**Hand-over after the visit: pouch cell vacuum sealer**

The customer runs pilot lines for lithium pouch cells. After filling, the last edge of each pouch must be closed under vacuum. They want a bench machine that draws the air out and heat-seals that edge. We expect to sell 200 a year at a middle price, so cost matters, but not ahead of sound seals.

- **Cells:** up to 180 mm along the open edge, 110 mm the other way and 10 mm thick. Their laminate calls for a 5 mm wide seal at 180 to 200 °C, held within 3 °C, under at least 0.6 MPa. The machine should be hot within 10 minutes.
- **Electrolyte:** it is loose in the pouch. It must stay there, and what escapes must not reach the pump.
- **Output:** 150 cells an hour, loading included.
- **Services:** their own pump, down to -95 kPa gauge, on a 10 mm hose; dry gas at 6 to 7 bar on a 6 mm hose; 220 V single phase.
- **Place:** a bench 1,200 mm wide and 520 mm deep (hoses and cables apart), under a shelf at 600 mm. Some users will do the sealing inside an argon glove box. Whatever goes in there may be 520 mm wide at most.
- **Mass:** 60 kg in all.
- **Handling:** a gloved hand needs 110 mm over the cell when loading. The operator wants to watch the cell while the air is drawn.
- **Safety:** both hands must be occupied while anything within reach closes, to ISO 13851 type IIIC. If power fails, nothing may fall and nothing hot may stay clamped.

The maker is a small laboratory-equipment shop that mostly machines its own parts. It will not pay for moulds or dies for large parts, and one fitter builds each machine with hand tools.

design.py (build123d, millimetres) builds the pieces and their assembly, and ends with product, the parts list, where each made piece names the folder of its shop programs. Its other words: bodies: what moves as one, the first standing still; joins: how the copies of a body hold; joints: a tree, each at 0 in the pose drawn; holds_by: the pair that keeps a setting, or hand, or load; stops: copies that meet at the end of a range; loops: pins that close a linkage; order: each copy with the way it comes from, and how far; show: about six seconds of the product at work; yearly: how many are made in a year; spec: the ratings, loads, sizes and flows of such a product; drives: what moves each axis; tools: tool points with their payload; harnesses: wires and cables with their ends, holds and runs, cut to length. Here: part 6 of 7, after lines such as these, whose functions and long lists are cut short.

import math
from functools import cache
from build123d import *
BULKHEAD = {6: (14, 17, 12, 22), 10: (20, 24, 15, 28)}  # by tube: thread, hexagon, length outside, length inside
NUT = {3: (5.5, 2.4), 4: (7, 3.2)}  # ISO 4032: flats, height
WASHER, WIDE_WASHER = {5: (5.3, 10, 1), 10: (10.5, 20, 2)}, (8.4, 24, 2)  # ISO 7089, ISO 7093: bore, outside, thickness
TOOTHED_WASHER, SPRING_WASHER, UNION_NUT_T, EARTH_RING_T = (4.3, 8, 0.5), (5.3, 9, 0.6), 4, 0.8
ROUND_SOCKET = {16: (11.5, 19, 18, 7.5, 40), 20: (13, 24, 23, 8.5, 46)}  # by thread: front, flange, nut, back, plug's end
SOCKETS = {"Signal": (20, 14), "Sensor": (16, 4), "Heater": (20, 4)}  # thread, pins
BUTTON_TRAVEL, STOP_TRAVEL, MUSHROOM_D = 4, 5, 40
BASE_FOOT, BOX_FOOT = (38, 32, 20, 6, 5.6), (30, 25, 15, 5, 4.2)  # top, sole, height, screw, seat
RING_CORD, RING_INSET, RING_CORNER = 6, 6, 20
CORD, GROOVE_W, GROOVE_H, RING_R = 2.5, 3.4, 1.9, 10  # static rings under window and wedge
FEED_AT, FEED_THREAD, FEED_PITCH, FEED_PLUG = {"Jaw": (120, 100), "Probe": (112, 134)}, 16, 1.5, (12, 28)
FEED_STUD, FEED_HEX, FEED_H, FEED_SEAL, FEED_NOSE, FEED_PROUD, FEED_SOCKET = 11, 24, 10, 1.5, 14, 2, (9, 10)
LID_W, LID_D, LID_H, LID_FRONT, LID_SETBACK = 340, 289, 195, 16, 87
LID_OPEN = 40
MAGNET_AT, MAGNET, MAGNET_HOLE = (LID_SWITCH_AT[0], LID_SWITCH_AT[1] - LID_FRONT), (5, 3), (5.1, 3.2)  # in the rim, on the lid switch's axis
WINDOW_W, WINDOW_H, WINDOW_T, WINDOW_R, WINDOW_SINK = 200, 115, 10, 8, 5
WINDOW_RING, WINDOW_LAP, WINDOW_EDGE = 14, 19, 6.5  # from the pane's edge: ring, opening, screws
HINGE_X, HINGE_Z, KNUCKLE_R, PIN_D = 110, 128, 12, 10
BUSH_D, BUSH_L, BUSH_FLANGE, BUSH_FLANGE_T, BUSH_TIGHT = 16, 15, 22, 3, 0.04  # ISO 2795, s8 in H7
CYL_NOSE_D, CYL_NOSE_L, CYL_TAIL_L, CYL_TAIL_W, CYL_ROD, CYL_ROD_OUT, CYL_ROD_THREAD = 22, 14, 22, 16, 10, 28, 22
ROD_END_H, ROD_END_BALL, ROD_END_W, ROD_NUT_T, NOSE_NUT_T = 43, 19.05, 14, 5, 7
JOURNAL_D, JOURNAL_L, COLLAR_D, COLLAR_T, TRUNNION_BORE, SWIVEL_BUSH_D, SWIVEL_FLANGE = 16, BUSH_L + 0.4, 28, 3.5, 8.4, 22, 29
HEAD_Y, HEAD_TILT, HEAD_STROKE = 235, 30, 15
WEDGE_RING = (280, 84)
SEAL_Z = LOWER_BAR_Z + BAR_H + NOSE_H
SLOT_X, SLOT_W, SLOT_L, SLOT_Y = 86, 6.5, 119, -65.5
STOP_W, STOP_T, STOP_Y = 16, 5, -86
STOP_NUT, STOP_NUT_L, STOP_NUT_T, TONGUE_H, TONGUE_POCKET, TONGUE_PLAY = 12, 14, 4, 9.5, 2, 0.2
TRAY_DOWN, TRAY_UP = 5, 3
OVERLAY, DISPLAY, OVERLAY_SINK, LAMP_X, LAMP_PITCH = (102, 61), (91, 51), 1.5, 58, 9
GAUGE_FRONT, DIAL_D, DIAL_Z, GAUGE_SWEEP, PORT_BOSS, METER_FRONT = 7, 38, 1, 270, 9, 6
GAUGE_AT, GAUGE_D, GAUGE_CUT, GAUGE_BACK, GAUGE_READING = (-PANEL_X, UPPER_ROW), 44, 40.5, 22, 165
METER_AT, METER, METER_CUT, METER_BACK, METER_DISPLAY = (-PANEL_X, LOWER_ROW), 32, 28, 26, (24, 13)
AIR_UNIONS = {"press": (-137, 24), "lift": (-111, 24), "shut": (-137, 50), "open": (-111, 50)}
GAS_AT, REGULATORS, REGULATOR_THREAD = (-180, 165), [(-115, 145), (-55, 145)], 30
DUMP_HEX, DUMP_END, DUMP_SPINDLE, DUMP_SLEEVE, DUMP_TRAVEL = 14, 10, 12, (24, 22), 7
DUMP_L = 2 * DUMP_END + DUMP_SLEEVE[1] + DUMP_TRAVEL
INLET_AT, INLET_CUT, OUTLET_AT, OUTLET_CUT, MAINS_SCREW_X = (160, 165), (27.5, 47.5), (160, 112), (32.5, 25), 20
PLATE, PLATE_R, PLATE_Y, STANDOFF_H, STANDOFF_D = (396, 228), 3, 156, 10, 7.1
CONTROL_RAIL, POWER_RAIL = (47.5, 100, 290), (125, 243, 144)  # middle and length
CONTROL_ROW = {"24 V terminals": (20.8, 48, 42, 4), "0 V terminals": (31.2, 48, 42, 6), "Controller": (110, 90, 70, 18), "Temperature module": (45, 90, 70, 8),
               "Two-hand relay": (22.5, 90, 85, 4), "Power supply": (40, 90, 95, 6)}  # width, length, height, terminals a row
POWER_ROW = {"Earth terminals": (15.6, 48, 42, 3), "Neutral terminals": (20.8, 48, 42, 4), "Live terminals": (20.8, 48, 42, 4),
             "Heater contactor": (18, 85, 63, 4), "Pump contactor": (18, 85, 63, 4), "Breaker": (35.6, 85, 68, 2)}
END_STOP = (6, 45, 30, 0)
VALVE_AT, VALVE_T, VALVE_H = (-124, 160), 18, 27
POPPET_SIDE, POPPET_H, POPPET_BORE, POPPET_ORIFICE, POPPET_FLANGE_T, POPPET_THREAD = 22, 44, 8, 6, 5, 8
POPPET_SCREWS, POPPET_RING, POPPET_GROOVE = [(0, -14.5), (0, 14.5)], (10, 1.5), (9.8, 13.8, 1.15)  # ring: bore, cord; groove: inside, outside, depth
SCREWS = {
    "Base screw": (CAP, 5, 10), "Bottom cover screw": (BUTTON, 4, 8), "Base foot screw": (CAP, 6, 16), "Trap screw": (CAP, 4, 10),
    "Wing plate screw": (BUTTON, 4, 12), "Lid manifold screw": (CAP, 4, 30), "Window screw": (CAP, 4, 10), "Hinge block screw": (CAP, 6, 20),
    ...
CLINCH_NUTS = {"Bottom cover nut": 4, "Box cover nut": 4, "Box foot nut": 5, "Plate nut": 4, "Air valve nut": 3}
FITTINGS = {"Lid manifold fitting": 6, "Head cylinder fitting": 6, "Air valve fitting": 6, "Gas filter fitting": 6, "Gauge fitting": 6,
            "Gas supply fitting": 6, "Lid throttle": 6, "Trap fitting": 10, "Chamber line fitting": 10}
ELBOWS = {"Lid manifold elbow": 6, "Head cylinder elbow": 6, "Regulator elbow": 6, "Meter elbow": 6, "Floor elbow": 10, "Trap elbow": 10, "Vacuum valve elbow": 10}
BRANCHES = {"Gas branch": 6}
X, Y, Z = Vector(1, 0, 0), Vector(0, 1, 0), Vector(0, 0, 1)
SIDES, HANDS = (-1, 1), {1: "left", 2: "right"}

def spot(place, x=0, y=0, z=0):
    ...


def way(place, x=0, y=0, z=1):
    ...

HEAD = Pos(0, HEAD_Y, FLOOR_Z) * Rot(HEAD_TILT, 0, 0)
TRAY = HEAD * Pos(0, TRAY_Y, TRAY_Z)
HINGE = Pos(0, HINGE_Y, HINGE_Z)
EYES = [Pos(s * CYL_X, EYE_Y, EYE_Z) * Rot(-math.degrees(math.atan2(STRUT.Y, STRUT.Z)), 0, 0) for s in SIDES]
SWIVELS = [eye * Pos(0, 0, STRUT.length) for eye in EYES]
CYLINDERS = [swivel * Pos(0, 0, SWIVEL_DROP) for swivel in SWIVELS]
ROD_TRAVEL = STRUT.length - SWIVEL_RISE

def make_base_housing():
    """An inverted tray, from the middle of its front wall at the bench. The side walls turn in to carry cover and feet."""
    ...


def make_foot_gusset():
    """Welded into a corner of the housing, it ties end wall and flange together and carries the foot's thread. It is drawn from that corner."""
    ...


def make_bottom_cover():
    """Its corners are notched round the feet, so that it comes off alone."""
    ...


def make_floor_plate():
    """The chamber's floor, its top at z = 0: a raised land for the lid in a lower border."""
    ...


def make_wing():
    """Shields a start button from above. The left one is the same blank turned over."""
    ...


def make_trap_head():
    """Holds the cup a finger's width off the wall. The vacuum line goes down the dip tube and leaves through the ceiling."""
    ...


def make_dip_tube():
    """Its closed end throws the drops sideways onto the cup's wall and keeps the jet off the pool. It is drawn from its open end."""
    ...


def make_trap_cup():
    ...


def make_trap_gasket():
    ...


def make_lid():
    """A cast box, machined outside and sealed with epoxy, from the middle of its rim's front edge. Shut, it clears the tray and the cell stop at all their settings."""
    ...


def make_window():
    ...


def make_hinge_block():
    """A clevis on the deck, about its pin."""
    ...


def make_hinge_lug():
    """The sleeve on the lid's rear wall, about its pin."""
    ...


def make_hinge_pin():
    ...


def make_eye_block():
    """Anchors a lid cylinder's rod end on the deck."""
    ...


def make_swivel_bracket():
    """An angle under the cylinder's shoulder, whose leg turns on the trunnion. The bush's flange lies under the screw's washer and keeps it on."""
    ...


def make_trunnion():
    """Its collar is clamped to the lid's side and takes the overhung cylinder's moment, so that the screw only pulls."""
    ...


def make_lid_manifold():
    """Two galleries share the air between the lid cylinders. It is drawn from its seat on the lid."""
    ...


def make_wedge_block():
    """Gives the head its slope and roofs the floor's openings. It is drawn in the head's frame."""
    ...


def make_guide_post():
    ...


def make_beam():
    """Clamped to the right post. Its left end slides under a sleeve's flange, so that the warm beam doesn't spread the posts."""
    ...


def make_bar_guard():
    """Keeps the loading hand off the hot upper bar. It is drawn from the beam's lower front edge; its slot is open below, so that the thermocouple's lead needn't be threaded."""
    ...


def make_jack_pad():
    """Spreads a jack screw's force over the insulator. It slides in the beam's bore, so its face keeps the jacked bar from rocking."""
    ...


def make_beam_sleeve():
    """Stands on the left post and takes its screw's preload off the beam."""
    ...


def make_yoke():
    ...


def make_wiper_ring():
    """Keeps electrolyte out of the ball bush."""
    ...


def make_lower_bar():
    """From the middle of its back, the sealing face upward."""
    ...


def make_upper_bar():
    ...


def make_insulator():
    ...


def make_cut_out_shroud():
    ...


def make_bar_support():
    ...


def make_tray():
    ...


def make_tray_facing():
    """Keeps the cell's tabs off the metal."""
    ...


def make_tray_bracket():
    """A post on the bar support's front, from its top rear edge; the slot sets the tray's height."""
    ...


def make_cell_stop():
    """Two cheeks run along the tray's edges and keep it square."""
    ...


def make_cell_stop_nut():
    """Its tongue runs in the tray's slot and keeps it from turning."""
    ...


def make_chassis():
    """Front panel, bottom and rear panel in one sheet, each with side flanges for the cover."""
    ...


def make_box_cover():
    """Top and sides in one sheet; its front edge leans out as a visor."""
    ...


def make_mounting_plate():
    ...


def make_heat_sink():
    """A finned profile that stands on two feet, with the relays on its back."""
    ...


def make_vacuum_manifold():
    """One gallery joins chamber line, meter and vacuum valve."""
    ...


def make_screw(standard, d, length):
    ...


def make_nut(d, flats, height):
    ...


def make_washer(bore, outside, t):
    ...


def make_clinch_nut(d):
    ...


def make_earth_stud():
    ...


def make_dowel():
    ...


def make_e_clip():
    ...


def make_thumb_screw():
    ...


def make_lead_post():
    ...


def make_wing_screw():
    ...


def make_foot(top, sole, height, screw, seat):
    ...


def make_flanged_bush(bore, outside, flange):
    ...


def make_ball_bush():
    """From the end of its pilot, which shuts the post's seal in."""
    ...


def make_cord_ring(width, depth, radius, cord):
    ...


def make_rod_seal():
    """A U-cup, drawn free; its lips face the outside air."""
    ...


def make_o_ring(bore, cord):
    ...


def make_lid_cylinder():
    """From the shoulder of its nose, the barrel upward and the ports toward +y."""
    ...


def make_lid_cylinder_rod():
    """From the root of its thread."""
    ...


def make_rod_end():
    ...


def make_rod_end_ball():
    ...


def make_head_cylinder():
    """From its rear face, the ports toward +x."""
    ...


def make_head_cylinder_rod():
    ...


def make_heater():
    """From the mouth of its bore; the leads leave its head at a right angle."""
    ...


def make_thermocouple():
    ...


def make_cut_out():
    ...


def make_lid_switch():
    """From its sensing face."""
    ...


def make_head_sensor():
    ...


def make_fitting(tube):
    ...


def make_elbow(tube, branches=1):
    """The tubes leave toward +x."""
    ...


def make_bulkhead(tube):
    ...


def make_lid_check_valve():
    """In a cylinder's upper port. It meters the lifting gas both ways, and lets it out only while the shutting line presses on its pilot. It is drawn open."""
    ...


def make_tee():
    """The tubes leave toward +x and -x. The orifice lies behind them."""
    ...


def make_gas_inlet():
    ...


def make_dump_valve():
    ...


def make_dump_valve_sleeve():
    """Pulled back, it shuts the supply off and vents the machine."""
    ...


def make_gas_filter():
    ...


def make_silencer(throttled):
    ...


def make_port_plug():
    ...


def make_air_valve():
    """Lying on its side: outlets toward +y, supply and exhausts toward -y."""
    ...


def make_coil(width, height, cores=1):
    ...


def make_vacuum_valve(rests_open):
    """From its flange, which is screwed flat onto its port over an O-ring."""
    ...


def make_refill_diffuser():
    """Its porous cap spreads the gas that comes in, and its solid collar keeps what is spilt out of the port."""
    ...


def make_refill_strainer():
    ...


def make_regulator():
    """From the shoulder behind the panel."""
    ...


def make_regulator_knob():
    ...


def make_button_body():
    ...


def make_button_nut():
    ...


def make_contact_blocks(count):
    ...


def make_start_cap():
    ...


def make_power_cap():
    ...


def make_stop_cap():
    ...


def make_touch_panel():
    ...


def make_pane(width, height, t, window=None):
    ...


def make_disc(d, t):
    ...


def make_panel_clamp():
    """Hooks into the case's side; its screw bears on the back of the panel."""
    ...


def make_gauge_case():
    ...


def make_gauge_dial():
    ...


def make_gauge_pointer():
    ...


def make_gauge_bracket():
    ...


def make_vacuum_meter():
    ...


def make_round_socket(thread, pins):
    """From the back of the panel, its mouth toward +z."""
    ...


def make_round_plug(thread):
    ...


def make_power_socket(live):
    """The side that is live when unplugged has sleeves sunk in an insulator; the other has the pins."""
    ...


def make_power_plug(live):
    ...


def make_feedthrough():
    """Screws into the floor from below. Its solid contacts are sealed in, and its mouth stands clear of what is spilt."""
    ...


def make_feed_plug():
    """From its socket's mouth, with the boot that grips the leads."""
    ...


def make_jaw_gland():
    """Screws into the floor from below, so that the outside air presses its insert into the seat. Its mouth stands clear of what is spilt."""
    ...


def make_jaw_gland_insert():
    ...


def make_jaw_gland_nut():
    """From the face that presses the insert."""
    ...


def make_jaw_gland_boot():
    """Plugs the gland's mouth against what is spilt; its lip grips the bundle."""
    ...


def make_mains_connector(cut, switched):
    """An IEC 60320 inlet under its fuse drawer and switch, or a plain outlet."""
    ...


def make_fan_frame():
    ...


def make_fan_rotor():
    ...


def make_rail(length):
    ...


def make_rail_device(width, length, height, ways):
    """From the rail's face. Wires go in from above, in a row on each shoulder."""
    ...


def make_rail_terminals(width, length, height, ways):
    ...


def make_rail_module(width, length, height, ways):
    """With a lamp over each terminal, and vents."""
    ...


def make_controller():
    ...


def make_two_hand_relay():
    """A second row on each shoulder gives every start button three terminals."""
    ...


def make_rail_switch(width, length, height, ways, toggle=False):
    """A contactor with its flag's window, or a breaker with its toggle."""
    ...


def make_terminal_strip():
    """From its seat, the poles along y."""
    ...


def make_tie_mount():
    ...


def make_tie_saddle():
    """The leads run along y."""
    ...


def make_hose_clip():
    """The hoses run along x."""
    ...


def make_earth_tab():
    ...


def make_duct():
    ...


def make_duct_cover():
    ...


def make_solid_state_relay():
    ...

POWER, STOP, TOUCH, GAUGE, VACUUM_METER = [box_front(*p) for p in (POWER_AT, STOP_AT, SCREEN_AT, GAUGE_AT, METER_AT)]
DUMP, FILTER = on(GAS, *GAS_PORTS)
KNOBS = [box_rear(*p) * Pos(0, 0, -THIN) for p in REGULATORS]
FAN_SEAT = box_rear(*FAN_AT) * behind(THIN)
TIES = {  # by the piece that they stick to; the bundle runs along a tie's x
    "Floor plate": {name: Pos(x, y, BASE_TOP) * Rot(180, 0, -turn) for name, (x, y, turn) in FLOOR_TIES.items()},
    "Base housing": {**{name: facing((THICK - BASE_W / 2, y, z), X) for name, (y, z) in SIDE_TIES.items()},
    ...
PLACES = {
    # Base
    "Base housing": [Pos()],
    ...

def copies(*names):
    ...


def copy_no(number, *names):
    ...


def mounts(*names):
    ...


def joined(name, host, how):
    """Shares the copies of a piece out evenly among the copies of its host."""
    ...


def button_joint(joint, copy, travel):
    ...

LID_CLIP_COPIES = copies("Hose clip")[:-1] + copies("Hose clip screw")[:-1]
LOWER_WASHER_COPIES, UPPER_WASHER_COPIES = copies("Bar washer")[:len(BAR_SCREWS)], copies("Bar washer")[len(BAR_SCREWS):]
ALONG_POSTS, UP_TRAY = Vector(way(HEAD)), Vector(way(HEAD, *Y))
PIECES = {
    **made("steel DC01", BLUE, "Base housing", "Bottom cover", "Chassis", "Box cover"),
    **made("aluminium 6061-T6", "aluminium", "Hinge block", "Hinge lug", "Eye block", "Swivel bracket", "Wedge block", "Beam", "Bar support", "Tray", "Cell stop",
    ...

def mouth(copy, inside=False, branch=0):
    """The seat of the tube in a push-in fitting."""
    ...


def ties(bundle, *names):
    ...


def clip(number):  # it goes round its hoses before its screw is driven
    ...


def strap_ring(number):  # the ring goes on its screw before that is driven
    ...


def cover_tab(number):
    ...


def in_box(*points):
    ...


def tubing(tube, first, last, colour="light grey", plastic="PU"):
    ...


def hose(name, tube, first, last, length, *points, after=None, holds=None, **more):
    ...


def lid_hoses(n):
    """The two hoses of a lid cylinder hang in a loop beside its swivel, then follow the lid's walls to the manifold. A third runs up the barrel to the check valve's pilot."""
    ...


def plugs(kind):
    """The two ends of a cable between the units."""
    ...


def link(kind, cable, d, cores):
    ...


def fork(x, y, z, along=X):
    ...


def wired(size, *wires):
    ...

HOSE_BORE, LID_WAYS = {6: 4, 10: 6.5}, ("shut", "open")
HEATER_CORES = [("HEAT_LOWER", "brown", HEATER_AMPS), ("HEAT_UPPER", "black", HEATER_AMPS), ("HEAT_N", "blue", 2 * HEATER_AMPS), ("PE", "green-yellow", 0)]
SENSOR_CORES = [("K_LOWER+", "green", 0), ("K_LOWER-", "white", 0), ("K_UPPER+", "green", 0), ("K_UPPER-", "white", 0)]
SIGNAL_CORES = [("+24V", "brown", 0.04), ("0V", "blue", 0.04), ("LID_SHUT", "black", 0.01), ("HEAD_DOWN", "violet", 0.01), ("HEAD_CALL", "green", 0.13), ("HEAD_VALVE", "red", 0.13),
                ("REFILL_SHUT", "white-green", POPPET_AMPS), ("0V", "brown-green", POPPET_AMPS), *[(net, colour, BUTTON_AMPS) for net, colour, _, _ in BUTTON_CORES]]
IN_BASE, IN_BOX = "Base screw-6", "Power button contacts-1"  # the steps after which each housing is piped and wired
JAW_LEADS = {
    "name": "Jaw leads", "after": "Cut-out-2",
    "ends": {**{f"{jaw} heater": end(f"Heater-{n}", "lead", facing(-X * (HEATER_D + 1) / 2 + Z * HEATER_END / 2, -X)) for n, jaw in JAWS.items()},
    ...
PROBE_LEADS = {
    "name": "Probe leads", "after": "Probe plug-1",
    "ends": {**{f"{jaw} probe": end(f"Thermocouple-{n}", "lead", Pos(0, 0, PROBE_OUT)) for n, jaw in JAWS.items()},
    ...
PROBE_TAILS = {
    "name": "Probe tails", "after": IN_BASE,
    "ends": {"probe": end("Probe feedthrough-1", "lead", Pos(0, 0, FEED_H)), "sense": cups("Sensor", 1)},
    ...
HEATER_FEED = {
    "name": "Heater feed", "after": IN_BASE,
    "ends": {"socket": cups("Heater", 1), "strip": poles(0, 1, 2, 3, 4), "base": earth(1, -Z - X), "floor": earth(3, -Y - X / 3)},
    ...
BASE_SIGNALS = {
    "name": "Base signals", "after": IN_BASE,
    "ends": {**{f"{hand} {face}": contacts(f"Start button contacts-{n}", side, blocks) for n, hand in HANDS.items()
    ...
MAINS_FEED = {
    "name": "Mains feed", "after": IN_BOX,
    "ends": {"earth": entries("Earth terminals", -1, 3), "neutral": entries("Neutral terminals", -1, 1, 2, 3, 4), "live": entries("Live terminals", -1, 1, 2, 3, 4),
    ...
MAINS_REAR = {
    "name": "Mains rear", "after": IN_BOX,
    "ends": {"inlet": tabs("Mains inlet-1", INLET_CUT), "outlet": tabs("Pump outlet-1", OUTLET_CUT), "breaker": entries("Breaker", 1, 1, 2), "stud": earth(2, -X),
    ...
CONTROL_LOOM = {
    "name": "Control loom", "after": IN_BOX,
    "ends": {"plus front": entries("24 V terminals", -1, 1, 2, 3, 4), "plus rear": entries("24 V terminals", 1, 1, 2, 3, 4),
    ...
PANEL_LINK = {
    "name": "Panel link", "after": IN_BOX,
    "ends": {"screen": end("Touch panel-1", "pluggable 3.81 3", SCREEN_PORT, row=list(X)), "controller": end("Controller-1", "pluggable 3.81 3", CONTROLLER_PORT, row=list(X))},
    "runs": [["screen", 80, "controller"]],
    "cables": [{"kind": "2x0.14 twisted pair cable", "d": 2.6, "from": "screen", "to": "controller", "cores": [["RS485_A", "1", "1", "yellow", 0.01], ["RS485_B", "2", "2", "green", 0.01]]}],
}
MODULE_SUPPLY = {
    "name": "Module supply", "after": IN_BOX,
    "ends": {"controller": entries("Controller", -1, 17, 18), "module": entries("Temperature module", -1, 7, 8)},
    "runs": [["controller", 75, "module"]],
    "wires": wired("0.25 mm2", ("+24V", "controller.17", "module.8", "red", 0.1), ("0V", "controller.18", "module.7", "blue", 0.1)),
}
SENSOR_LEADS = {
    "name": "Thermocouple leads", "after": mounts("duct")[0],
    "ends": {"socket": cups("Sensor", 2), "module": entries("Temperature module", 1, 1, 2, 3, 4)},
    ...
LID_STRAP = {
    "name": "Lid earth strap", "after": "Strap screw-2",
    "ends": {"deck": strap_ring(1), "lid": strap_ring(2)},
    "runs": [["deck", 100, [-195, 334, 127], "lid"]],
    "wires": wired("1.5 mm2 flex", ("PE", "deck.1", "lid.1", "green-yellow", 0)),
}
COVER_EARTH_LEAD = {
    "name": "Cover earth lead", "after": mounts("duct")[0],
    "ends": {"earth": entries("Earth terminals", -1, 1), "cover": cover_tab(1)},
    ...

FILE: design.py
BOTTOM_EARTH_LEAD = {
    "name": "Bottom cover earth lead", "after": IN_BASE,
    "ends": {"floor": strap_ring(3), "cover": cover_tab(2)},
    "runs": [["floor", 130, [10, 47, 80], [32, 28, 72], "cover"]],
    "wires": wired("1.5 mm2 flex", ("PE", "floor.1", "cover.1", "green-yellow", 0)),
}

LINK_CABLES = {
    "name": "Link cables",
    "ends": {**plugs("Heater"), **plugs("Sensor"), **plugs("Signal")},
    "holds": {"unit": {"at": [-28, 455, 57], "along": [1, 0.22, 0]}, "box": {"at": [520, 424, 85], "along": [1, -0.5, 0.25]}},
    "runs": [["Heater unit", 158, [-128, 436, 55], "unit"], ["Sensor unit", 129, [-96, 433, 55], "unit"], ["Signal unit", 89, "unit"],
             {"via": ["unit", 575, [150, 472, 58], [330, 470, 36], [460, 448, 66], "box"], "cover": "spiral"},
             ["box", 162, [620, 394, 97], "Heater box"], ["box", 131, [588, 393, 96], "Sensor box"], ["box", 98, "Signal box"]],
    "cables": [link("Heater", "4x0.75 black cable", 6.4, HEATER_CORES), link("Sensor", "4x0.22 black screened thermocouple cable", 5.3, SENSOR_CORES),
               link("Signal", "14x0.14 black screened cable", 6.8, SIGNAL_CORES)],
}

LID_LINES = {
    "name": "Lid lines",
    "ends": {"lid shut": mouth("Lid manifold elbow-1"), "lid open": mouth("Lid manifold elbow-2"), "box shut": mouth("Air union-5"), "box open": mouth("Air union-6")},
    "holds": {"deck": clip(5), "fork": {"at": [230, 352, 111], "along": [1, 0.15, 0]}},
    "runs": [["lid shut", 228, [70, 403, 145], [130, 378, 126], "deck"], ["lid open", 228, [45, 397, 182], [85, 404, 166], [135, 385, 137], "deck"],
             ["deck", 44.5, "fork", 344, [280, 362, 110], [360, 390, 82], [455, 385, 68], "box shut"],
             ["fork", 376, [280, 368, 114], [370, 402, 84], [478, 392, 70], "box open"]],
    "cables": [tubing(6, f"box {use}", f"lid {use}") for use in LID_WAYS],
}

REGULATED_GAS = {
    "name": "Regulated gas", "after": IN_BOX,
    "ends": {"head regulator": mouth("Regulator elbow-1"), "head": mouth("Air valve fitting-1"), "lid regulator": mouth("Regulator elbow-4"), "lid": mouth("Air valve fitting-4"),
             "gauge regulator": mouth("Regulator elbow-2"), "gauge": mouth("Gauge fitting-1")},
    "holds": {"rear": fork(-116, 168, 122, Y + X / 6), "front": fork(-121, 128, 118, Y + Z / 6), "low": fork(-124, 84, 74, Z)},
    "runs": [["head regulator", 100, "rear"], ["lid regulator", 125, "rear"], ["gauge regulator", 110, "rear"], {"via": ["rear", 41, "front", 67, "low"], "cover": "ties"},
             ["low", 86, "head"], ["low", 74, "lid"], ["front", 105, "gauge"]],
    "cables": [tubing(6, f"{use} regulator", use) for use in ("head", "lid", "gauge")],
}

# Supplies: 220 V, 5 A from the fused inlet through the residual-current breaker; 24 V, 2.5 A from the rail supply through the power button.
# Heaters, 2 x 1.4 A: heater contactor, a solid-state relay each, Link cables, Heater feed, terminal strip, Jaw leads through the gland, cut-out on the bar.
# Buyer's pump, to 1.8 A: pump contactor and outlet. Thermocouples: Probe leads, feedthrough, Probe tails, Link cables, Thermocouple leads, temperature module.
# Valves and contactor coils: controller outputs, fed through the emergency stop; Control loom, and on to the refill valve by Link cables and Base signals.
# The lid's shutting coil is in series with the two-hand relay's safety contact, and the head's coil with one contact of the lid switch.
# Each start button's NO and NC contact to the two-hand relay, the lid switch's other contact and the head sensor to the controller: Base signals, Link cables, Control loom.
# Earth: inlet, studs on chassis, base housing and floor plate, then the heaters' sheaths; a lead each to box cover and bottom cover, and a strap across the hinge to the lid.
# Vacuum meter, touch panel, fan and the power button's lamp: Control loom; the panel's data: Panel link. Temperature module: Module supply, and the controller's side bus.
# The lid's valve vents both lines freely in its centre, as the exhaust throttles sit in the cylinders' ports: the check valves shut at once, and the shutting force dies away.
# Vacuum: floor port, trap, manifold, vacuum valve, buyer's pump. The refill valve under the floor lets air or the glove box's gas back in by a port of its own, so gas passes the trap one way only.
# Without power the lid can't fall but lifts slowly by hand, the bars part and the chamber refills; the check valves' release buttons let the lid down.
HARNESSES = [
    JAW_LEADS, PROBE_LEADS, PROBE_TAILS, HEATER_FEED, BASE_SIGNALS,
    MAINS_FEED, MAINS_REAR, CONTROL_LOOM, PANEL_LINK, MODULE_SUPPLY, SENSOR_LEADS, COVER_EARTH_LEAD, BOTTOM_EARTH_LEAD,
    # On the lid
    LID_STRAP, lid_hoses(1), lid_hoses(2),
    # In the base
    hose("Head press", 6, mouth("Head cylinder elbow-1"), mouth("Air union-1", True), 127, [46, 280, 81], after=IN_BASE),
    hose("Head lift", 6, mouth("Head cylinder fitting-1"), mouth("Air union-2", True), 130, [80, 271, 77], after=IN_BASE),
    hose("Floor vacuum", 10, mouth("Floor elbow-1"), mouth("Trap fitting-1"), 124, "vacuum tie", 144, after=IN_BASE, holds=ties(10, "vacuum"), colour="white", plastic="PE"),
    # Between the units
    LINK_CABLES, LID_LINES,
    hose("Vacuum line", 10, mouth("Trap elbow-1"), mouth("Vacuum union-1"), 370, [260, 426, 56], [370, 410, 46], [428, 365, 42], colour="black"),
    hose("Press line", 6, mouth("Air union-1"), mouth("Air union-3"), 607, [75, 420, 50], [150, 452, 14], [255, 445, 5], [400, 430, 16], [470, 380, 34]),
    hose("Lift line", 6, mouth("Air union-2"), mouth("Air union-4"), 602, [104, 415, 48], [165, 440, 16], [255, 436, 5], [410, 440, 10], [497, 385, 32]),
    # In the control box
    *[hose(f"Valve to {name}", 6, mouth(outlet), mouth(union, True), 119, after=IN_BOX)
      for name, outlet, union in zip(AIR_UNIONS, ("Air valve fitting-2", "Air valve fitting-3", "Lid throttle-1", "Air valve fitting-5"), copies("Air union")[2:])],
    hose("Gas feed", 6, mouth("Gas filter fitting-1"), mouth("Gas branch-1", branch=-1), 150, *in_box((-152, 189, 172)), after=IN_BOX),
    hose("Gas link", 6, mouth("Gas branch-1", branch=1), mouth("Regulator elbow-3"), 132, *in_box((-82, 215, 179)), after=IN_BOX),
    REGULATED_GAS,
    hose("Meter line", 6, mouth("Meter elbow-2"), mouth("Meter elbow-1"), 150, *in_box((-196, 35, 86), (-176, 38, 111)), after=IN_BOX),
    hose("Chamber port", 10, mouth("Chamber line fitting-1"), mouth("Vacuum union-1", True), 191.1, after=IN_BOX),
    hose("Pump port", 10, mouth("Vacuum valve elbow-1"), mouth("Vacuum union-2", True), 207.1, after=IN_BOX),
]

if __name__ == "__main__":
    assembly = Compound(children=[
        *[place * make_base_housing() for place in PLACES["Base housing"]],  # Base housing
        *[place * make_bottom_cover() for place in PLACES["Bottom cover"]],  # Bottom cover
        *[place * make_screw(*SCREWS["Base screw"]) for place in PLACES["Base screw"]],  # Base screw
        *[place * make_clinch_nut(CLINCH_NUTS["Bottom cover nut"]) for place in PLACES["Bottom cover nut"]],  # Bottom cover nut
        *[place * make_screw(*SCREWS["Bottom cover screw"]) for place in PLACES["Bottom cover screw"]],  # Bottom cover screw
        *[place * make_foot(*BASE_FOOT) for place in PLACES["Base foot"]],  # Base foot
        *[place * make_foot_gusset() for place in PLACES["Foot gusset"]],  # Foot gusset
        *[place * make_screw(*SCREWS["Base foot screw"]) for place in PLACES["Base foot screw"]],  # Base foot screw
        *[place * make_button_body() for place in PLACES["Start button"]],  # Start button
        *[place * make_start_cap() for place in PLACES["Start button cap"]],  # Start button cap
        *[place * make_button_nut() for place in PLACES["Start button nut"]],  # Start button nut
        *[place * make_contact_blocks(2) for place in PLACES["Start button contacts"]],  # Start button contacts
        *[place * make_tie_mount() for place in PLACES["Tie mount"]],  # Tie mount
        *[place * make_trap_head() for place in PLACES["Trap head"]],  # Trap head
        *[place * make_trap_gasket() for place in PLACES["Trap gasket"]],  # Trap gasket
        *[place * make_dip_tube() for place in PLACES["Dip tube"]],  # Dip tube
        *[place * make_trap_cup() for place in PLACES["Trap cup"]],  # Trap cup
        *[place * make_screw(*SCREWS["Trap screw"]) for place in PLACES["Trap screw"]],  # Trap screw
        *[place * make_floor_plate() for place in PLACES["Floor plate"]],  # Floor plate
        *[place * make_cord_ring(LID_W - 2 * RING_INSET, LID_D - 2 * RING_INSET, RING_CORNER, RING_CORD) for place in PLACES["Chamber ring"]],  # Chamber ring
        *[place * make_wing() for place in PLACES["Wing"]],  # Wing
        *[place * make_screw(*SCREWS["Wing plate screw"]) for place in PLACES["Wing plate screw"]],  # Wing plate screw
        *[place * make_washer(FEED_THREAD + 0.7, FEED_HEX, FEED_SEAL) for place in PLACES["Feedthrough seal"]],  # Feedthrough seal
        *[place * make_jaw_gland() for place in PLACES["Jaw gland"]],  # Jaw gland
        *[place * make_jaw_gland_insert() for place in PLACES["Jaw gland insert"]],  # Jaw gland insert
        *[place * make_jaw_gland_nut() for place in PLACES["Jaw gland nut"]],  # Jaw gland nut
        *[place * make_jaw_gland_boot() for place in PLACES["Jaw gland boot"]],  # Jaw gland boot
        *[place * make_feedthrough() for place in PLACES["Probe feedthrough"]],  # Probe feedthrough
        *[place * make_feed_plug() for place in PLACES["Probe plug"]],  # Probe plug
        *[place * make_terminal_strip() for place in PLACES["Terminal strip"]],  # Terminal strip
        *[place * make_screw(*SCREWS["Terminal strip screw"]) for place in PLACES["Terminal strip screw"]],  # Terminal strip screw
        *[place * make_screw(*SCREWS["Floor earth stud"]) for place in PLACES["Floor earth stud"]],  # Floor earth stud
        *[place * make_lid_switch() for place in PLACES["Lid switch"]],  # Lid switch
        *[place * make_nut(8, 13, 4) for place in PLACES["Lid switch nut"]],  # Lid switch nut
        *[place * make_lid() for place in PLACES["Lid"]],  # Lid
        *[place * make_lid_manifold() for place in PLACES["Lid manifold"]],  # Lid manifold
        *[place * make_screw(*SCREWS["Lid manifold screw"]) for place in PLACES["Lid manifold screw"]],  # Lid manifold screw
        *[place * make_hose_clip() for place in PLACES["Hose clip"]],  # Hose clip
        *[place * make_screw(*SCREWS["Hose clip screw"]) for place in PLACES["Hose clip screw"]],  # Hose clip screw
        *[place * make_washer(*TOOTHED_WASHER) for place in PLACES["Strap washer"]],  # Strap washer
        *[place * make_screw(*SCREWS["Strap screw"]) for place in PLACES["Strap screw"]],  # Strap screw
        *[place * make_disc(*MAGNET) for place in PLACES["Lid magnet"]],  # Lid magnet
        *[place * make_window() for place in PLACES["Window"]],  # Window
        *[place * make_cord_ring(WINDOW_W - 2 * WINDOW_RING, WINDOW_H - 2 * WINDOW_RING, RING_R, CORD) for place in PLACES["Window ring"]],  # Window ring
        *[place * make_screw(*SCREWS["Window screw"]) for place in PLACES["Window screw"]],  # Window screw
        *[place * make_hinge_block() for place in PLACES["Hinge block"]],  # Hinge block
        *[place * make_screw(*SCREWS["Hinge block screw"]) for place in PLACES["Hinge block screw"]],  # Hinge block screw
        *[place * make_hinge_lug() for place in PLACES["Hinge lug"]],  # Hinge lug
        *[place * make_screw(*SCREWS["Hinge lug screw"]) for place in PLACES["Hinge lug screw"]],  # Hinge lug screw
        *[place * make_flanged_bush(PIN_D, BUSH_D, BUSH_FLANGE) for place in PLACES["Hinge bush"]],  # Hinge bush
        *[place * make_hinge_pin() for place in PLACES["Hinge pin"]],  # Hinge pin
        *[place * make_screw(*SCREWS["Hinge pin screw"]) for place in PLACES["Hinge pin screw"]],  # Hinge pin screw
        *[place * make_e_clip() for place in PLACES["Hinge clip"]],  # Hinge clip
        *[place * make_swivel_bracket() for place in PLACES["Swivel bracket"]],  # Swivel bracket
        *[place * make_flanged_bush(JOURNAL_D, SWIVEL_BUSH_D, SWIVEL_FLANGE) for place in PLACES["Swivel bush"]],  # Swivel bush
        *[place * make_trunnion() for place in PLACES["Trunnion"]],  # Trunnion
        *[place * make_washer(*WIDE_WASHER) for place in PLACES["Swivel washer"]],  # Swivel washer
        *[place * make_screw(*SCREWS["Swivel screw"]) for place in PLACES["Swivel screw"]],  # Swivel screw
        *[place * make_lid_cylinder() for place in PLACES["Lid cylinder"]],  # Lid cylinder
        *[place * make_lid_cylinder_rod() for place in PLACES["Lid cylinder rod"]],  # Lid cylinder rod
        *[place * make_nut(CYL_NOSE_D, 27, NOSE_NUT_T) for place in PLACES["Nose nut"]],  # Nose nut
        *[place * make_nut(CYL_ROD, 16, ROD_NUT_T) for place in PLACES["Rod nut"]],  # Rod nut
        *[place * make_rod_end() for place in PLACES["Rod end"]],  # Rod end
        *[place * make_rod_end_ball() for place in PLACES["Rod end ball"]],  # Rod end ball
        *[place * make_washer(*WASHER[10]) for place in PLACES["Eye washer"]],  # Eye washer
        *[place * make_screw(*SCREWS["Eye screw"]) for place in PLACES["Eye screw"]],  # Eye screw
        *[place * make_eye_block() for place in PLACES["Eye block"]],  # Eye block
        *[place * make_screw(*SCREWS["Eye block screw"]) for place in PLACES["Eye block screw"]],  # Eye block screw
        *[place * make_wedge_block() for place in PLACES["Wedge block"]],  # Wedge block
        *[place * make_cord_ring(*WEDGE_RING, RING_R, CORD) for place in PLACES["Wedge ring"]],  # Wedge ring
        *[place * make_screw(*SCREWS["Wedge screw"]) for place in PLACES["Wedge screw"]],  # Wedge screw
        *[place * make_rod_seal() for place in PLACES["Post seal"]],  # Post seal
        *[place * make_ball_bush() for place in PLACES["Ball bush"]],  # Ball bush
        *[place * make_screw(*SCREWS["Ball bush screw"]) for place in PLACES["Ball bush screw"]],  # Ball bush screw
        *[place * make_wiper_ring() for place in PLACES["Wiper ring"]],  # Wiper ring
        *[place * make_guide_post() for place in PLACES["Guide post"]],  # Guide post
        *[place * make_beam() for place in PLACES["Beam"]],  # Beam
        *[place * make_beam_sleeve() for place in PLACES["Beam sleeve"]],  # Beam sleeve
        *[place * make_screw(*SCREWS["Beam screw"]) for place in PLACES["Beam screw"]],  # Beam screw
        *[place * make_jack_pad() for place in PLACES["Jack pad"]],  # Jack pad
        *[place * make_screw(*SCREWS["Jack screw"]) for place in PLACES["Jack screw"]],  # Jack screw
        *[place * make_bar_guard() for place in PLACES["Bar guard"]],  # Bar guard
        *[place * make_screw(*SCREWS["Bar guard screw"]) for place in PLACES["Bar guard screw"]],  # Bar guard screw
        *[place * make_yoke() for place in PLACES["Yoke"]],  # Yoke
        *[place * make_screw(*SCREWS["Yoke screw"]) for place in PLACES["Yoke screw"]],  # Yoke screw
        *[place * make_head_cylinder() for place in PLACES["Head cylinder"]],  # Head cylinder
        *[place * make_head_cylinder_rod() for place in PLACES["Head cylinder rod"]],  # Head cylinder rod
        *[place * make_screw(*SCREWS["Head cylinder screw"]) for place in PLACES["Head cylinder screw"]],  # Head cylinder screw
        *[place * make_head_sensor() for place in PLACES["Head sensor"]],  # Head sensor
        *[place * make_screw(*SCREWS["Head sensor screw"]) for place in PLACES["Head sensor screw"]],  # Head sensor screw
        *[place * make_dowel() for place in PLACES["Dowel"]],  # Dowel
        *[place * make_bar_support() for place in PLACES["Bar support"]],  # Bar support
        *[place * make_screw(*SCREWS["Bar support screw"]) for place in PLACES["Bar support screw"]],  # Bar support screw
        *[place * make_lower_bar() for place in PLACES["Lower bar"]],  # Lower bar
        *[place * make_upper_bar() for place in PLACES["Upper bar"]],  # Upper bar
        *[place * make_insulator() for place in PLACES["Insulator"]],  # Insulator
        *[place * make_washer(*SPRING_WASHER) for place in PLACES["Bar washer"]],  # Bar washer
        *[place * make_screw(*SCREWS["Lower bar screw"]) for place in PLACES["Lower bar screw"]],  # Lower bar screw
        *[place * make_screw(*SCREWS["Upper bar screw"]) for place in PLACES["Upper bar screw"]],  # Upper bar screw
        *[place * make_heater() for place in PLACES["Heater"]],  # Heater
        *[place * make_screw(*SCREWS["Heater screw"]) for place in PLACES["Heater screw"]],  # Heater screw
        *[place * make_thermocouple() for place in PLACES["Thermocouple"]],  # Thermocouple
        *[place * make_cut_out() for place in PLACES["Cut-out"]],  # Cut-out
        *[place * make_cut_out_shroud() for place in PLACES["Cut-out shroud"]],  # Cut-out shroud
        *[place * make_screw(*SCREWS["Cut-out screw"]) for place in PLACES["Cut-out screw"]],  # Cut-out screw
        *[place * make_lead_post() for place in PLACES["Lead post"]],  # Lead post
        *[place * make_tie_saddle() for place in PLACES["Tie saddle"]],  # Tie saddle
        *[place * make_screw(*SCREWS["Saddle screw"]) for place in PLACES["Saddle screw"]],  # Saddle screw
        *[place * make_tray() for place in PLACES["Tray"]],  # Tray
        *[place * make_tray_facing() for place in PLACES["Tray facing"]],  # Tray facing
        *[place * make_screw(*SCREWS["Tray screw"]) for place in PLACES["Tray screw"]],  # Tray screw
        *[place * make_tray_bracket() for place in PLACES["Tray bracket"]],  # Tray bracket
        *[place * make_washer(*WASHER[5]) for place in PLACES["Bracket washer"]],  # Bracket washer
        *[place * make_thumb_screw() for place in PLACES["Bracket screw"]],  # Bracket screw
        *[place * make_cell_stop() for place in PLACES["Cell stop"]],  # Cell stop
        *[place * make_cell_stop_nut() for place in PLACES["Cell stop nut"]],  # Cell stop nut
        *[place * make_wing_screw() for place in PLACES["Wing screw"]],  # Wing screw
        *[place * make_chassis() for place in PLACES["Chassis"]],  # Chassis
        *[place * make_box_cover() for place in PLACES["Box cover"]],  # Box cover
        *[place * make_screw(*SCREWS["Box cover screw"]) for place in PLACES["Box cover screw"]],  # Box cover screw
        *[place * make_clinch_nut(CLINCH_NUTS["Box cover nut"]) for place in PLACES["Box cover nut"]],  # Box cover nut
        *[place * make_foot(*BOX_FOOT) for place in PLACES["Box foot"]],  # Box foot
        *[place * make_clinch_nut(CLINCH_NUTS["Box foot nut"]) for place in PLACES["Box foot nut"]],  # Box foot nut
        *[place * make_screw(*SCREWS["Box foot screw"]) for place in PLACES["Box foot screw"]],  # Box foot screw
        *[place * make_touch_panel() for place in PLACES["Touch panel"]],  # Touch panel
        *[place * make_pane(*OVERLAY, 1, DISPLAY) for place in PLACES["Touch panel mask"]],  # Touch panel mask
        *[place * make_pane(*DISPLAY, 0.7) for place in PLACES["Touch panel display"]],  # Touch panel display
        *[place * make_disc(3, OVERLAY_SINK) for place in PLACES["Touch panel lens"]],  # Touch panel lens
        *[place * make_panel_clamp() for place in PLACES["Touch panel clamp"]],  # Touch panel clamp
        *[place * make_screw(*SCREWS["Touch panel screw"]) for place in PLACES["Touch panel screw"]],  # Touch panel screw
        *[place * make_gauge_case() for place in PLACES["Gauge"]],  # Gauge
        *[place * make_gauge_dial() for place in PLACES["Gauge dial"]],  # Gauge dial
        *[place * make_gauge_pointer() for place in PLACES["Gauge pointer"]],  # Gauge pointer
        *[place * make_disc(DIAL_D, 1.5) for place in PLACES["Gauge glass"]],  # Gauge glass
        *[place * make_gauge_bracket() for place in PLACES["Gauge bracket"]],  # Gauge bracket
        *[place * make_vacuum_meter() for place in PLACES["Vacuum meter"]],  # Vacuum meter
        *[place * make_pane(*METER_DISPLAY, 0.8) for place in PLACES["Vacuum meter display"]],  # Vacuum meter display
        *[place * make_pane(METER + 2, METER + 2, 8, (METER_CUT - 0.4, METER_CUT - 0.4)) for place in PLACES["Vacuum meter clip"]],  # Vacuum meter clip
        *[place * make_button_body() for place in PLACES["Power button"]],  # Power button
        *[place * make_power_cap() for place in PLACES["Power button cap"]],  # Power button cap
        *[place * make_button_nut() for place in PLACES["Power button nut"]],  # Power button nut
        *[place * make_contact_blocks(2) for place in PLACES["Power button contacts"]],  # Power button contacts
        *[place * make_button_body() for place in PLACES["Emergency stop"]],  # Emergency stop
        *[place * make_stop_cap() for place in PLACES["Emergency stop cap"]],  # Emergency stop cap
        *[place * make_button_nut() for place in PLACES["Emergency stop nut"]],  # Emergency stop nut
        *[place * make_contact_blocks(2) for place in PLACES["Emergency stop contacts"]],  # Emergency stop contacts
        *[place * make_mains_connector(INLET_CUT, True) for place in PLACES["Mains inlet"]],  # Mains inlet
        *[place * make_mains_connector(OUTLET_CUT, False) for place in PLACES["Pump outlet"]],  # Pump outlet

        *[place * make_screw(*SCREWS["Mains screw"]) for place in PLACES["Mains screw"]],  # Mains screw
        *[place * make_nut(3, *NUT[3]) for place in PLACES["Mains nut"]],  # Mains nut
        *[place * make_earth_stud() for place in PLACES["Earth stud"]],  # Earth stud
        *[place * make_washer(*TOOTHED_WASHER) for place in PLACES["Earth washer"]],  # Earth washer
        *[place * make_earth_tab() for place in PLACES["Earth tab"]],  # Earth tab
        *[place * make_nut(4, *NUT[4]) for place in PLACES["Earth nut"]],  # Earth nut
        *[place * make_nut(4, *NUT[4]) for place in PLACES["Earth lock nut"]],  # Earth lock nut
        *[place * make_fan_frame() for place in PLACES["Fan"]],  # Fan
        *[place * make_fan_rotor() for place in PLACES["Fan rotor"]],  # Fan rotor
        *[place * make_screw(*SCREWS["Fan screw"]) for place in PLACES["Fan screw"]],  # Fan screw
        *[place * make_nut(4, *NUT[4]) for place in PLACES["Fan nut"]],  # Fan nut
        *[place * make_regulator() for place in PLACES["Regulator"]],  # Regulator
        *[place * make_regulator_knob() for place in PLACES["Regulator knob"]],  # Regulator knob
        *[place * make_nut(REGULATOR_THREAD, 36, 6) for place in PLACES["Regulator nut"]],  # Regulator nut
        *[place * make_port_plug() for place in PLACES["Port plug"]],  # Port plug
        *[place * make_bulkhead(6) for place in PLACES["Air union"]],  # Air union
        *[place * make_nut(*BULKHEAD[6][:2], UNION_NUT_T) for place in PLACES["Air union nut"]],  # Air union nut
        *[place * make_gas_inlet() for place in PLACES["Gas inlet"]],  # Gas inlet
        *[place * make_nut(*BULKHEAD[6][:2], UNION_NUT_T) for place in PLACES["Gas inlet nut"]],  # Gas inlet nut
        *[place * make_dump_valve() for place in PLACES["Dump valve"]],  # Dump valve
        *[place * make_dump_valve_sleeve() for place in PLACES["Dump valve sleeve"]],  # Dump valve sleeve
        *[place * make_gas_filter() for place in PLACES["Gas filter"]],  # Gas filter
        *[place * make_bulkhead(10) for place in PLACES["Vacuum union"]],  # Vacuum union
        *[place * make_nut(*BULKHEAD[10][:2], UNION_NUT_T) for place in PLACES["Vacuum union nut"]],  # Vacuum union nut
        *[place * make_round_socket(*SOCKETS["Signal"]) for place in PLACES["Signal socket"]],  # Signal socket
        *[place * make_round_socket(*SOCKETS["Sensor"]) for place in PLACES["Sensor socket"]],  # Sensor socket
        *[place * make_power_socket(live=False) for place in PLACES["Heater inlet socket"]],  # Heater inlet socket
        *[place * make_power_socket(live=True) for place in PLACES["Heater outlet socket"]],  # Heater outlet socket
        *[place * make_nut(20, ROUND_SOCKET[20][2], 2) for place in PLACES["Signal socket nut"]],  # Signal socket nut
        *[place * make_nut(16, ROUND_SOCKET[16][2], 2) for place in PLACES["Sensor socket nut"]],  # Sensor socket nut
        *[place * make_nut(20, ROUND_SOCKET[20][2], 2) for place in PLACES["Heater inlet socket nut"]],  # Heater inlet socket nut
        *[place * make_nut(20, ROUND_SOCKET[20][2], 2) for place in PLACES["Heater outlet socket nut"]],  # Heater outlet socket nut
        *[place * make_round_plug(20) for place in PLACES["Signal plug"]],  # Signal plug
        *[place * make_round_plug(16) for place in PLACES["Sensor plug"]],  # Sensor plug
        *[place * make_power_plug(live=True) for place in PLACES["Heater inlet plug"]],  # Heater inlet plug
        *[place * make_power_plug(live=False) for place in PLACES["Heater outlet plug"]],  # Heater outlet plug
        *[place * make_washer(4, STANDOFF_D, STANDOFF_H) for place in PLACES["Standoff"]],  # Standoff
        *[place * make_mounting_plate() for place in PLACES["Mounting plate"]],  # Mounting plate
        *[place * make_clinch_nut(CLINCH_NUTS["Plate nut"]) for place in PLACES["Plate nut"]],  # Plate nut
        *[place * make_clinch_nut(CLINCH_NUTS["Air valve nut"]) for place in PLACES["Air valve nut"]],  # Air valve nut
        *[place * make_screw(*SCREWS["Mounting plate screw"]) for place in PLACES["Mounting plate screw"]],  # Mounting plate screw
        *[place * make_rail(CONTROL_RAIL[2]) for place in PLACES["Control rail"]],  # Control rail
        *[place * make_rail(POWER_RAIL[2]) for place in PLACES["Power rail"]],  # Power rail
        *[place * make_screw(*SCREWS["Rail screw"]) for place in PLACES["Rail screw"]],  # Rail screw
        *[place * make_rail_device(*END_STOP) for place in PLACES["End stop"]],  # End stop
        *[place * make_rail_terminals(*CONTROL_ROW["24 V terminals"]) for place in PLACES["24 V terminals"]],  # 24 V terminals
        *[place * make_rail_terminals(*CONTROL_ROW["0 V terminals"]) for place in PLACES["0 V terminals"]],  # 0 V terminals
        *[place * make_controller() for place in PLACES["Controller"]],  # Controller
        *[place * make_rail_module(*CONTROL_ROW["Temperature module"]) for place in PLACES["Temperature module"]],  # Temperature module
        *[place * make_two_hand_relay() for place in PLACES["Two-hand relay"]],  # Two-hand relay
        *[place * make_rail_module(*CONTROL_ROW["Power supply"]) for place in PLACES["Power supply"]],  # Power supply
        *[place * make_rail_terminals(*POWER_ROW["Earth terminals"]) for place in PLACES["Earth terminals"]],  # Earth terminals
        *[place * make_rail_terminals(*POWER_ROW["Neutral terminals"]) for place in PLACES["Neutral terminals"]],  # Neutral terminals
        *[place * make_rail_terminals(*POWER_ROW["Live terminals"]) for place in PLACES["Live terminals"]],  # Live terminals
        *[place * make_rail_switch(*POWER_ROW["Heater contactor"]) for place in PLACES["Heater contactor"]],  # Heater contactor
        *[place * make_rail_switch(*POWER_ROW["Pump contactor"]) for place in PLACES["Pump contactor"]],  # Pump contactor
        *[place * make_rail_switch(*POWER_ROW["Breaker"], toggle=True) for place in PLACES["Breaker"]],  # Breaker
        *[place * make_duct() for place in PLACES["Duct"]],  # Duct
        *[place * make_duct_cover() for place in PLACES["Duct cover"]],  # Duct cover
        *[place * make_screw(*SCREWS["Duct screw"]) for place in PLACES["Duct screw"]],  # Duct screw
        *[place * make_heat_sink() for place in PLACES["Heat sink"]],  # Heat sink
        *[place * make_screw(*SCREWS["Heat sink screw"]) for place in PLACES["Heat sink screw"]],  # Heat sink screw
        *[place * make_solid_state_relay() for place in PLACES["Solid state relay"]],  # Solid state relay
        *[place * make_screw(*SCREWS["Relay screw"]) for place in PLACES["Relay screw"]],  # Relay screw
        *[place * make_air_valve() for place in PLACES["Air valve"]],  # Air valve
        *[place * make_coil(VALVE_H - 1, VALVE_T - 0.6) for place in PLACES["Air valve coil"]],  # Air valve coil
        *[place * make_air_valve() for place in PLACES["Lid valve"]],  # Lid valve
        *[place * make_coil(VALVE_H - 1, VALVE_T - 0.6, 2) for place in PLACES["Lid valve coils"]],  # Lid valve coils
        *[place * make_screw(*SCREWS["Air valve screw"]) for place in PLACES["Air valve screw"]],  # Air valve screw
        *[place * make_silencer(throttled=True) for place in PLACES["Silencer"]],  # Silencer
        *[place * make_silencer(throttled=False) for place in PLACES["Lid silencer"]],  # Lid silencer
        *[place * make_vacuum_manifold() for place in PLACES["Vacuum manifold"]],  # Vacuum manifold
        *[place * make_screw(*SCREWS["Vacuum manifold screw"]) for place in PLACES["Vacuum manifold screw"]],  # Vacuum manifold screw
        *[place * make_vacuum_valve(rests_open=False) for place in PLACES["Vacuum valve"]],  # Vacuum valve
        *[place * make_coil(POPPET_SIDE, 29) for place in PLACES["Vacuum valve coil"]],  # Vacuum valve coil
        *[place * make_vacuum_valve(rests_open=True) for place in PLACES["Refill valve"]],  # Refill valve
        *[place * make_coil(POPPET_SIDE, 29) for place in PLACES["Refill valve coil"]],  # Refill valve coil
        *[place * make_refill_strainer() for place in PLACES["Refill strainer"]],  # Refill strainer
        *[place * make_refill_diffuser() for place in PLACES["Refill diffuser"]],  # Refill diffuser
        *[place * make_o_ring(*POPPET_RING) for place in PLACES["Vacuum valve ring"]],  # Vacuum valve ring
        *[place * make_screw(*SCREWS["Vacuum valve screw"]) for place in PLACES["Vacuum valve screw"]],  # Vacuum valve screw
        *[place * make_tee() for place in PLACES["Lid cylinder tee"]],  # Lid cylinder tee
        *[place * make_lid_check_valve() for place in PLACES["Lid check valve"]],  # Lid check valve
        *[place * make_elbow(ELBOWS["Lid manifold elbow"]) for place in PLACES["Lid manifold elbow"]],  # Lid manifold elbow
        *[place * make_fitting(FITTINGS["Lid manifold fitting"]) for place in PLACES["Lid manifold fitting"]],  # Lid manifold fitting
        *[place * make_elbow(ELBOWS["Head cylinder elbow"]) for place in PLACES["Head cylinder elbow"]],  # Head cylinder elbow
        *[place * make_fitting(FITTINGS["Head cylinder fitting"]) for place in PLACES["Head cylinder fitting"]],  # Head cylinder fitting
        *[place * make_elbow(ELBOWS["Floor elbow"]) for place in PLACES["Floor elbow"]],  # Floor elbow
        *[place * make_fitting(FITTINGS["Trap fitting"]) for place in PLACES["Trap fitting"]],  # Trap fitting
        *[place * make_elbow(ELBOWS["Trap elbow"]) for place in PLACES["Trap elbow"]],  # Trap elbow
        *[place * make_fitting(FITTINGS["Air valve fitting"]) for place in PLACES["Air valve fitting"]],  # Air valve fitting
        *[place * make_fitting(FITTINGS["Lid throttle"]) for place in PLACES["Lid throttle"]],  # Lid throttle
        *[place * make_fitting(FITTINGS["Gas supply fitting"]) for place in PLACES["Gas supply fitting"]],  # Gas supply fitting
        *[place * make_fitting(FITTINGS["Gas filter fitting"]) for place in PLACES["Gas filter fitting"]],  # Gas filter fitting
        *[place * make_elbow(BRANCHES["Gas branch"], 2) for place in PLACES["Gas branch"]],  # Gas branch
        *[place * make_elbow(ELBOWS["Regulator elbow"]) for place in PLACES["Regulator elbow"]],  # Regulator elbow
        *[place * make_fitting(FITTINGS["Gauge fitting"]) for place in PLACES["Gauge fitting"]],  # Gauge fitting
        *[place * make_elbow(ELBOWS["Meter elbow"]) for place in PLACES["Meter elbow"]],  # Meter elbow
        *[place * make_fitting(FITTINGS["Chamber line fitting"]) for place in PLACES["Chamber line fitting"]],  # Chamber line fitting
        *[place * make_elbow(ELBOWS["Vacuum valve elbow"]) for place in PLACES["Vacuum valve elbow"]],  # Vacuum valve elbow
    ])

product = {
    "name": "Pouch cell vacuum sealer",
    "yearly": 200,
    "pieces": PIECES,
    "bodies": {
        "frame": ["Floor plate-1"],
        "lid": copies("Lid", "Window", "Window ring", "Window screw", "Hinge lug", "Hinge lug screw", "Hinge bush", "Trunnion", "Swivel washer", "Swivel screw", "Lid manifold", "Lid manifold screw",
                      "Lid manifold elbow", "Lid manifold fitting", "Lid magnet") + LID_CLIP_COPIES + copy_no(2, "Strap washer", "Strap screw"),
        **{f"{hand} cylinder": copy_no(n, "Lid cylinder", "Swivel bracket", "Swivel bush", "Nose nut", "Lid cylinder tee", "Lid check valve") for n, hand in HANDS.items()},
        **{f"{hand} rod": copy_no(n, "Lid cylinder rod", "Rod nut", "Rod end") for n, hand in HANDS.items()},
        "head": copies("Guide post", "Beam", "Beam sleeve", "Beam screw", "Jack pad", "Jack screw", "Bar guard", "Bar guard screw", "Yoke", "Yoke screw", "Head cylinder rod", "Upper bar", "Upper bar screw")
        + copy_no(2, "Insulator", "Heater", "Heater screw", "Thermocouple", "Cut-out", "Cut-out shroud", "Tie saddle", "Saddle screw") + copies("Cut-out screw")[2:] + UPPER_WASHER_COPIES,
        "tray": copies("Tray", "Tray facing", "Tray screw", "Tray bracket"),
        "cell stop": copies("Cell stop", "Cell stop nut", "Wing screw"),
        **{f"{hand} start": [f"Start button cap-{n}"] for n, hand in HANDS.items()},
        "power": ["Power button cap-1"],
        "emergency stop": ["Emergency stop cap-1"],
        "head pressure": ["Regulator knob-1"],
        "lid pressure": ["Regulator knob-2"],
        "gas off": ["Dump valve sleeve-1"],
        "pointer": ["Gauge pointer-1"],
        "fan": ["Fan rotor-1"],
    },
    "joins": [
        *joined("Foot gusset", "Base housing", "weld"),  # TIG fillets to the end wall and the flange
        *joined("Bottom cover nut", "Base housing", "press"), *joined("Plate nut", "Mounting plate", "press"), *joined("Air valve nut", "Mounting plate", "press"),
        *joined("Box foot nut", "Chassis", "press"), *joined("Box cover nut", "Chassis", "press"), *joined("Standoff", "Chassis", "press"),
        *[[stud, sheet, "press"] for stud, sheet in zip(copies("Earth stud"), copies("Base housing", "Chassis", "Box cover", "Bottom cover"))],
        *joined("Hinge bush", "Hinge lug", "press"), *joined("Swivel bush", "Swivel bracket", "press"), *joined("Dowel", "Wedge block", "press"),
        *[join for part in ("mask", "display", "lens") for join in joined(f"Touch panel {part}", "Touch panel", "glue")],
        *joined("Gauge glass", "Gauge", "crimp"), *joined("Vacuum meter display", "Vacuum meter", "glue"),
        *[[mount, f"{host}-1", "glue"] for host, names in TIES.items() for mount in mounts(*names)],
        *joined("Wiper ring", "Ball bush", "glue"), *joined("Tray facing", "Tray", "glue"), *joined("Lid magnet", "Lid", "glue"), *joined("Dip tube", "Trap head", "press"),
        *joined("Floor earth stud", "Floor plate", "glue"),  # thread locker; the toothed washer makes the earth contact
        *[[f"End stop-{n + 1}", rail, "clamp"] for n, rail in enumerate(2 * ["Control rail-1", "Power rail-1"])],
    ],
    "joints": [
        {"name": "lid", "type": "hinge", "on": "frame", "moves": "lid", "at": spot(HINGE), "axis": [1, 0, 0], "range": [0, LID_OPEN]},
        *[{"name": f"{hand} swivel", "type": "hinge", "on": "lid", "moves": f"{hand} cylinder", "at": spot(SWIVELS[n - 1]), "axis": [1, 0, 0]} for n, hand in HANDS.items()],
        *[{"name": f"{hand} rod", "type": "slide", "on": f"{hand} cylinder", "moves": f"{hand} rod", "at": spot(CYLINDERS[n - 1]), "axis": way(CYLINDERS[n - 1]),
           "range": [0, ROD_TRAVEL]} for n, hand in HANDS.items()],
        {"name": "head", "type": "slide", "on": "frame", "moves": "head", "at": spot(HEAD, z=SEAL_Z), "axis": list(-ALONG_POSTS), "range": [0, HEAD_STROKE]},
        {"name": "tray height", "type": "slide", "on": "frame", "moves": "tray", "at": spot(TRAY), "axis": list(ALONG_POSTS), "range": [-TRAY_DOWN, TRAY_UP],
         "holds_by": ["Bracket washer-1", "Tray bracket-1"]},  # its screw slots also set the tray's gap to the bar
        {"name": "cell stop", "type": "slide", "on": "tray", "moves": "cell stop", "at": spot(TRAY, y=STOP_Y), "axis": list(UP_TRAY),
         "range": [SLOT_Y - STOP_Y + s * (SLOT_L - STOP_NUT) / 2 for s in SIDES], "holds_by": ["Cell stop nut-1", "Tray-1"]},
        *[button_joint(f"{hand} start", f"Start button-{n}", BUTTON_TRAVEL) for n, hand in HANDS.items()],
        button_joint("power", "Power button-1", BUTTON_TRAVEL),  # it latches until the next push
        button_joint("emergency stop", "Emergency stop-1", STOP_TRAVEL),  # it latches until it is twisted
        *[{"name": name, "type": "hinge", "on": "frame", "moves": name, "at": spot(KNOBS[n - 1]), "axis": [0, 1, 0], "holds_by": copy_no(n, "Regulator", "Regulator knob")}
          for n, name in ((1, "head pressure"), (2, "lid pressure"))],  # a knob has about four turns between its stops
        {"name": "gas off", "type": "slide", "on": "frame", "moves": "gas off", "at": spot(DUMP, z=DUMP_L / 2), "axis": way(DUMP), "range": [0, DUMP_TRAVEL],
         "holds_by": copies("Dump valve", "Dump valve sleeve")},
        {"name": "pointer", "type": "hinge", "on": "frame", "moves": "pointer", "at": spot(GAUGE), "axis": [0, 1, 0],
         "range": [-GAUGE_READING, GAUGE_SWEEP - GAUGE_READING], "holds_by": "load"},
        {"name": "fan", "type": "hinge", "on": "frame", "moves": "fan", "at": spot(FAN_SEAT), "axis": [0, 1, 0]},  # the motor in its hub turns it
    ],
    "loops": [{"between": [f"{hand} rod", "frame"], "type": "ball", "at": spot(EYES[n - 1]), "axis": [1, 0, 0]} for n, hand in HANDS.items()],
    "stops": [
        {"joint": "lid", "at": LID_OPEN, "between": ["Lid-1", "Floor plate-1"]},
        {"joint": "head", "at": HEAD_STROKE, "between": ["Upper bar-1", "Lower bar-1"]},
        {"joint": "head", "at": 0, "between": ["Head cylinder rod-1", "Head cylinder-1"]},
    ],
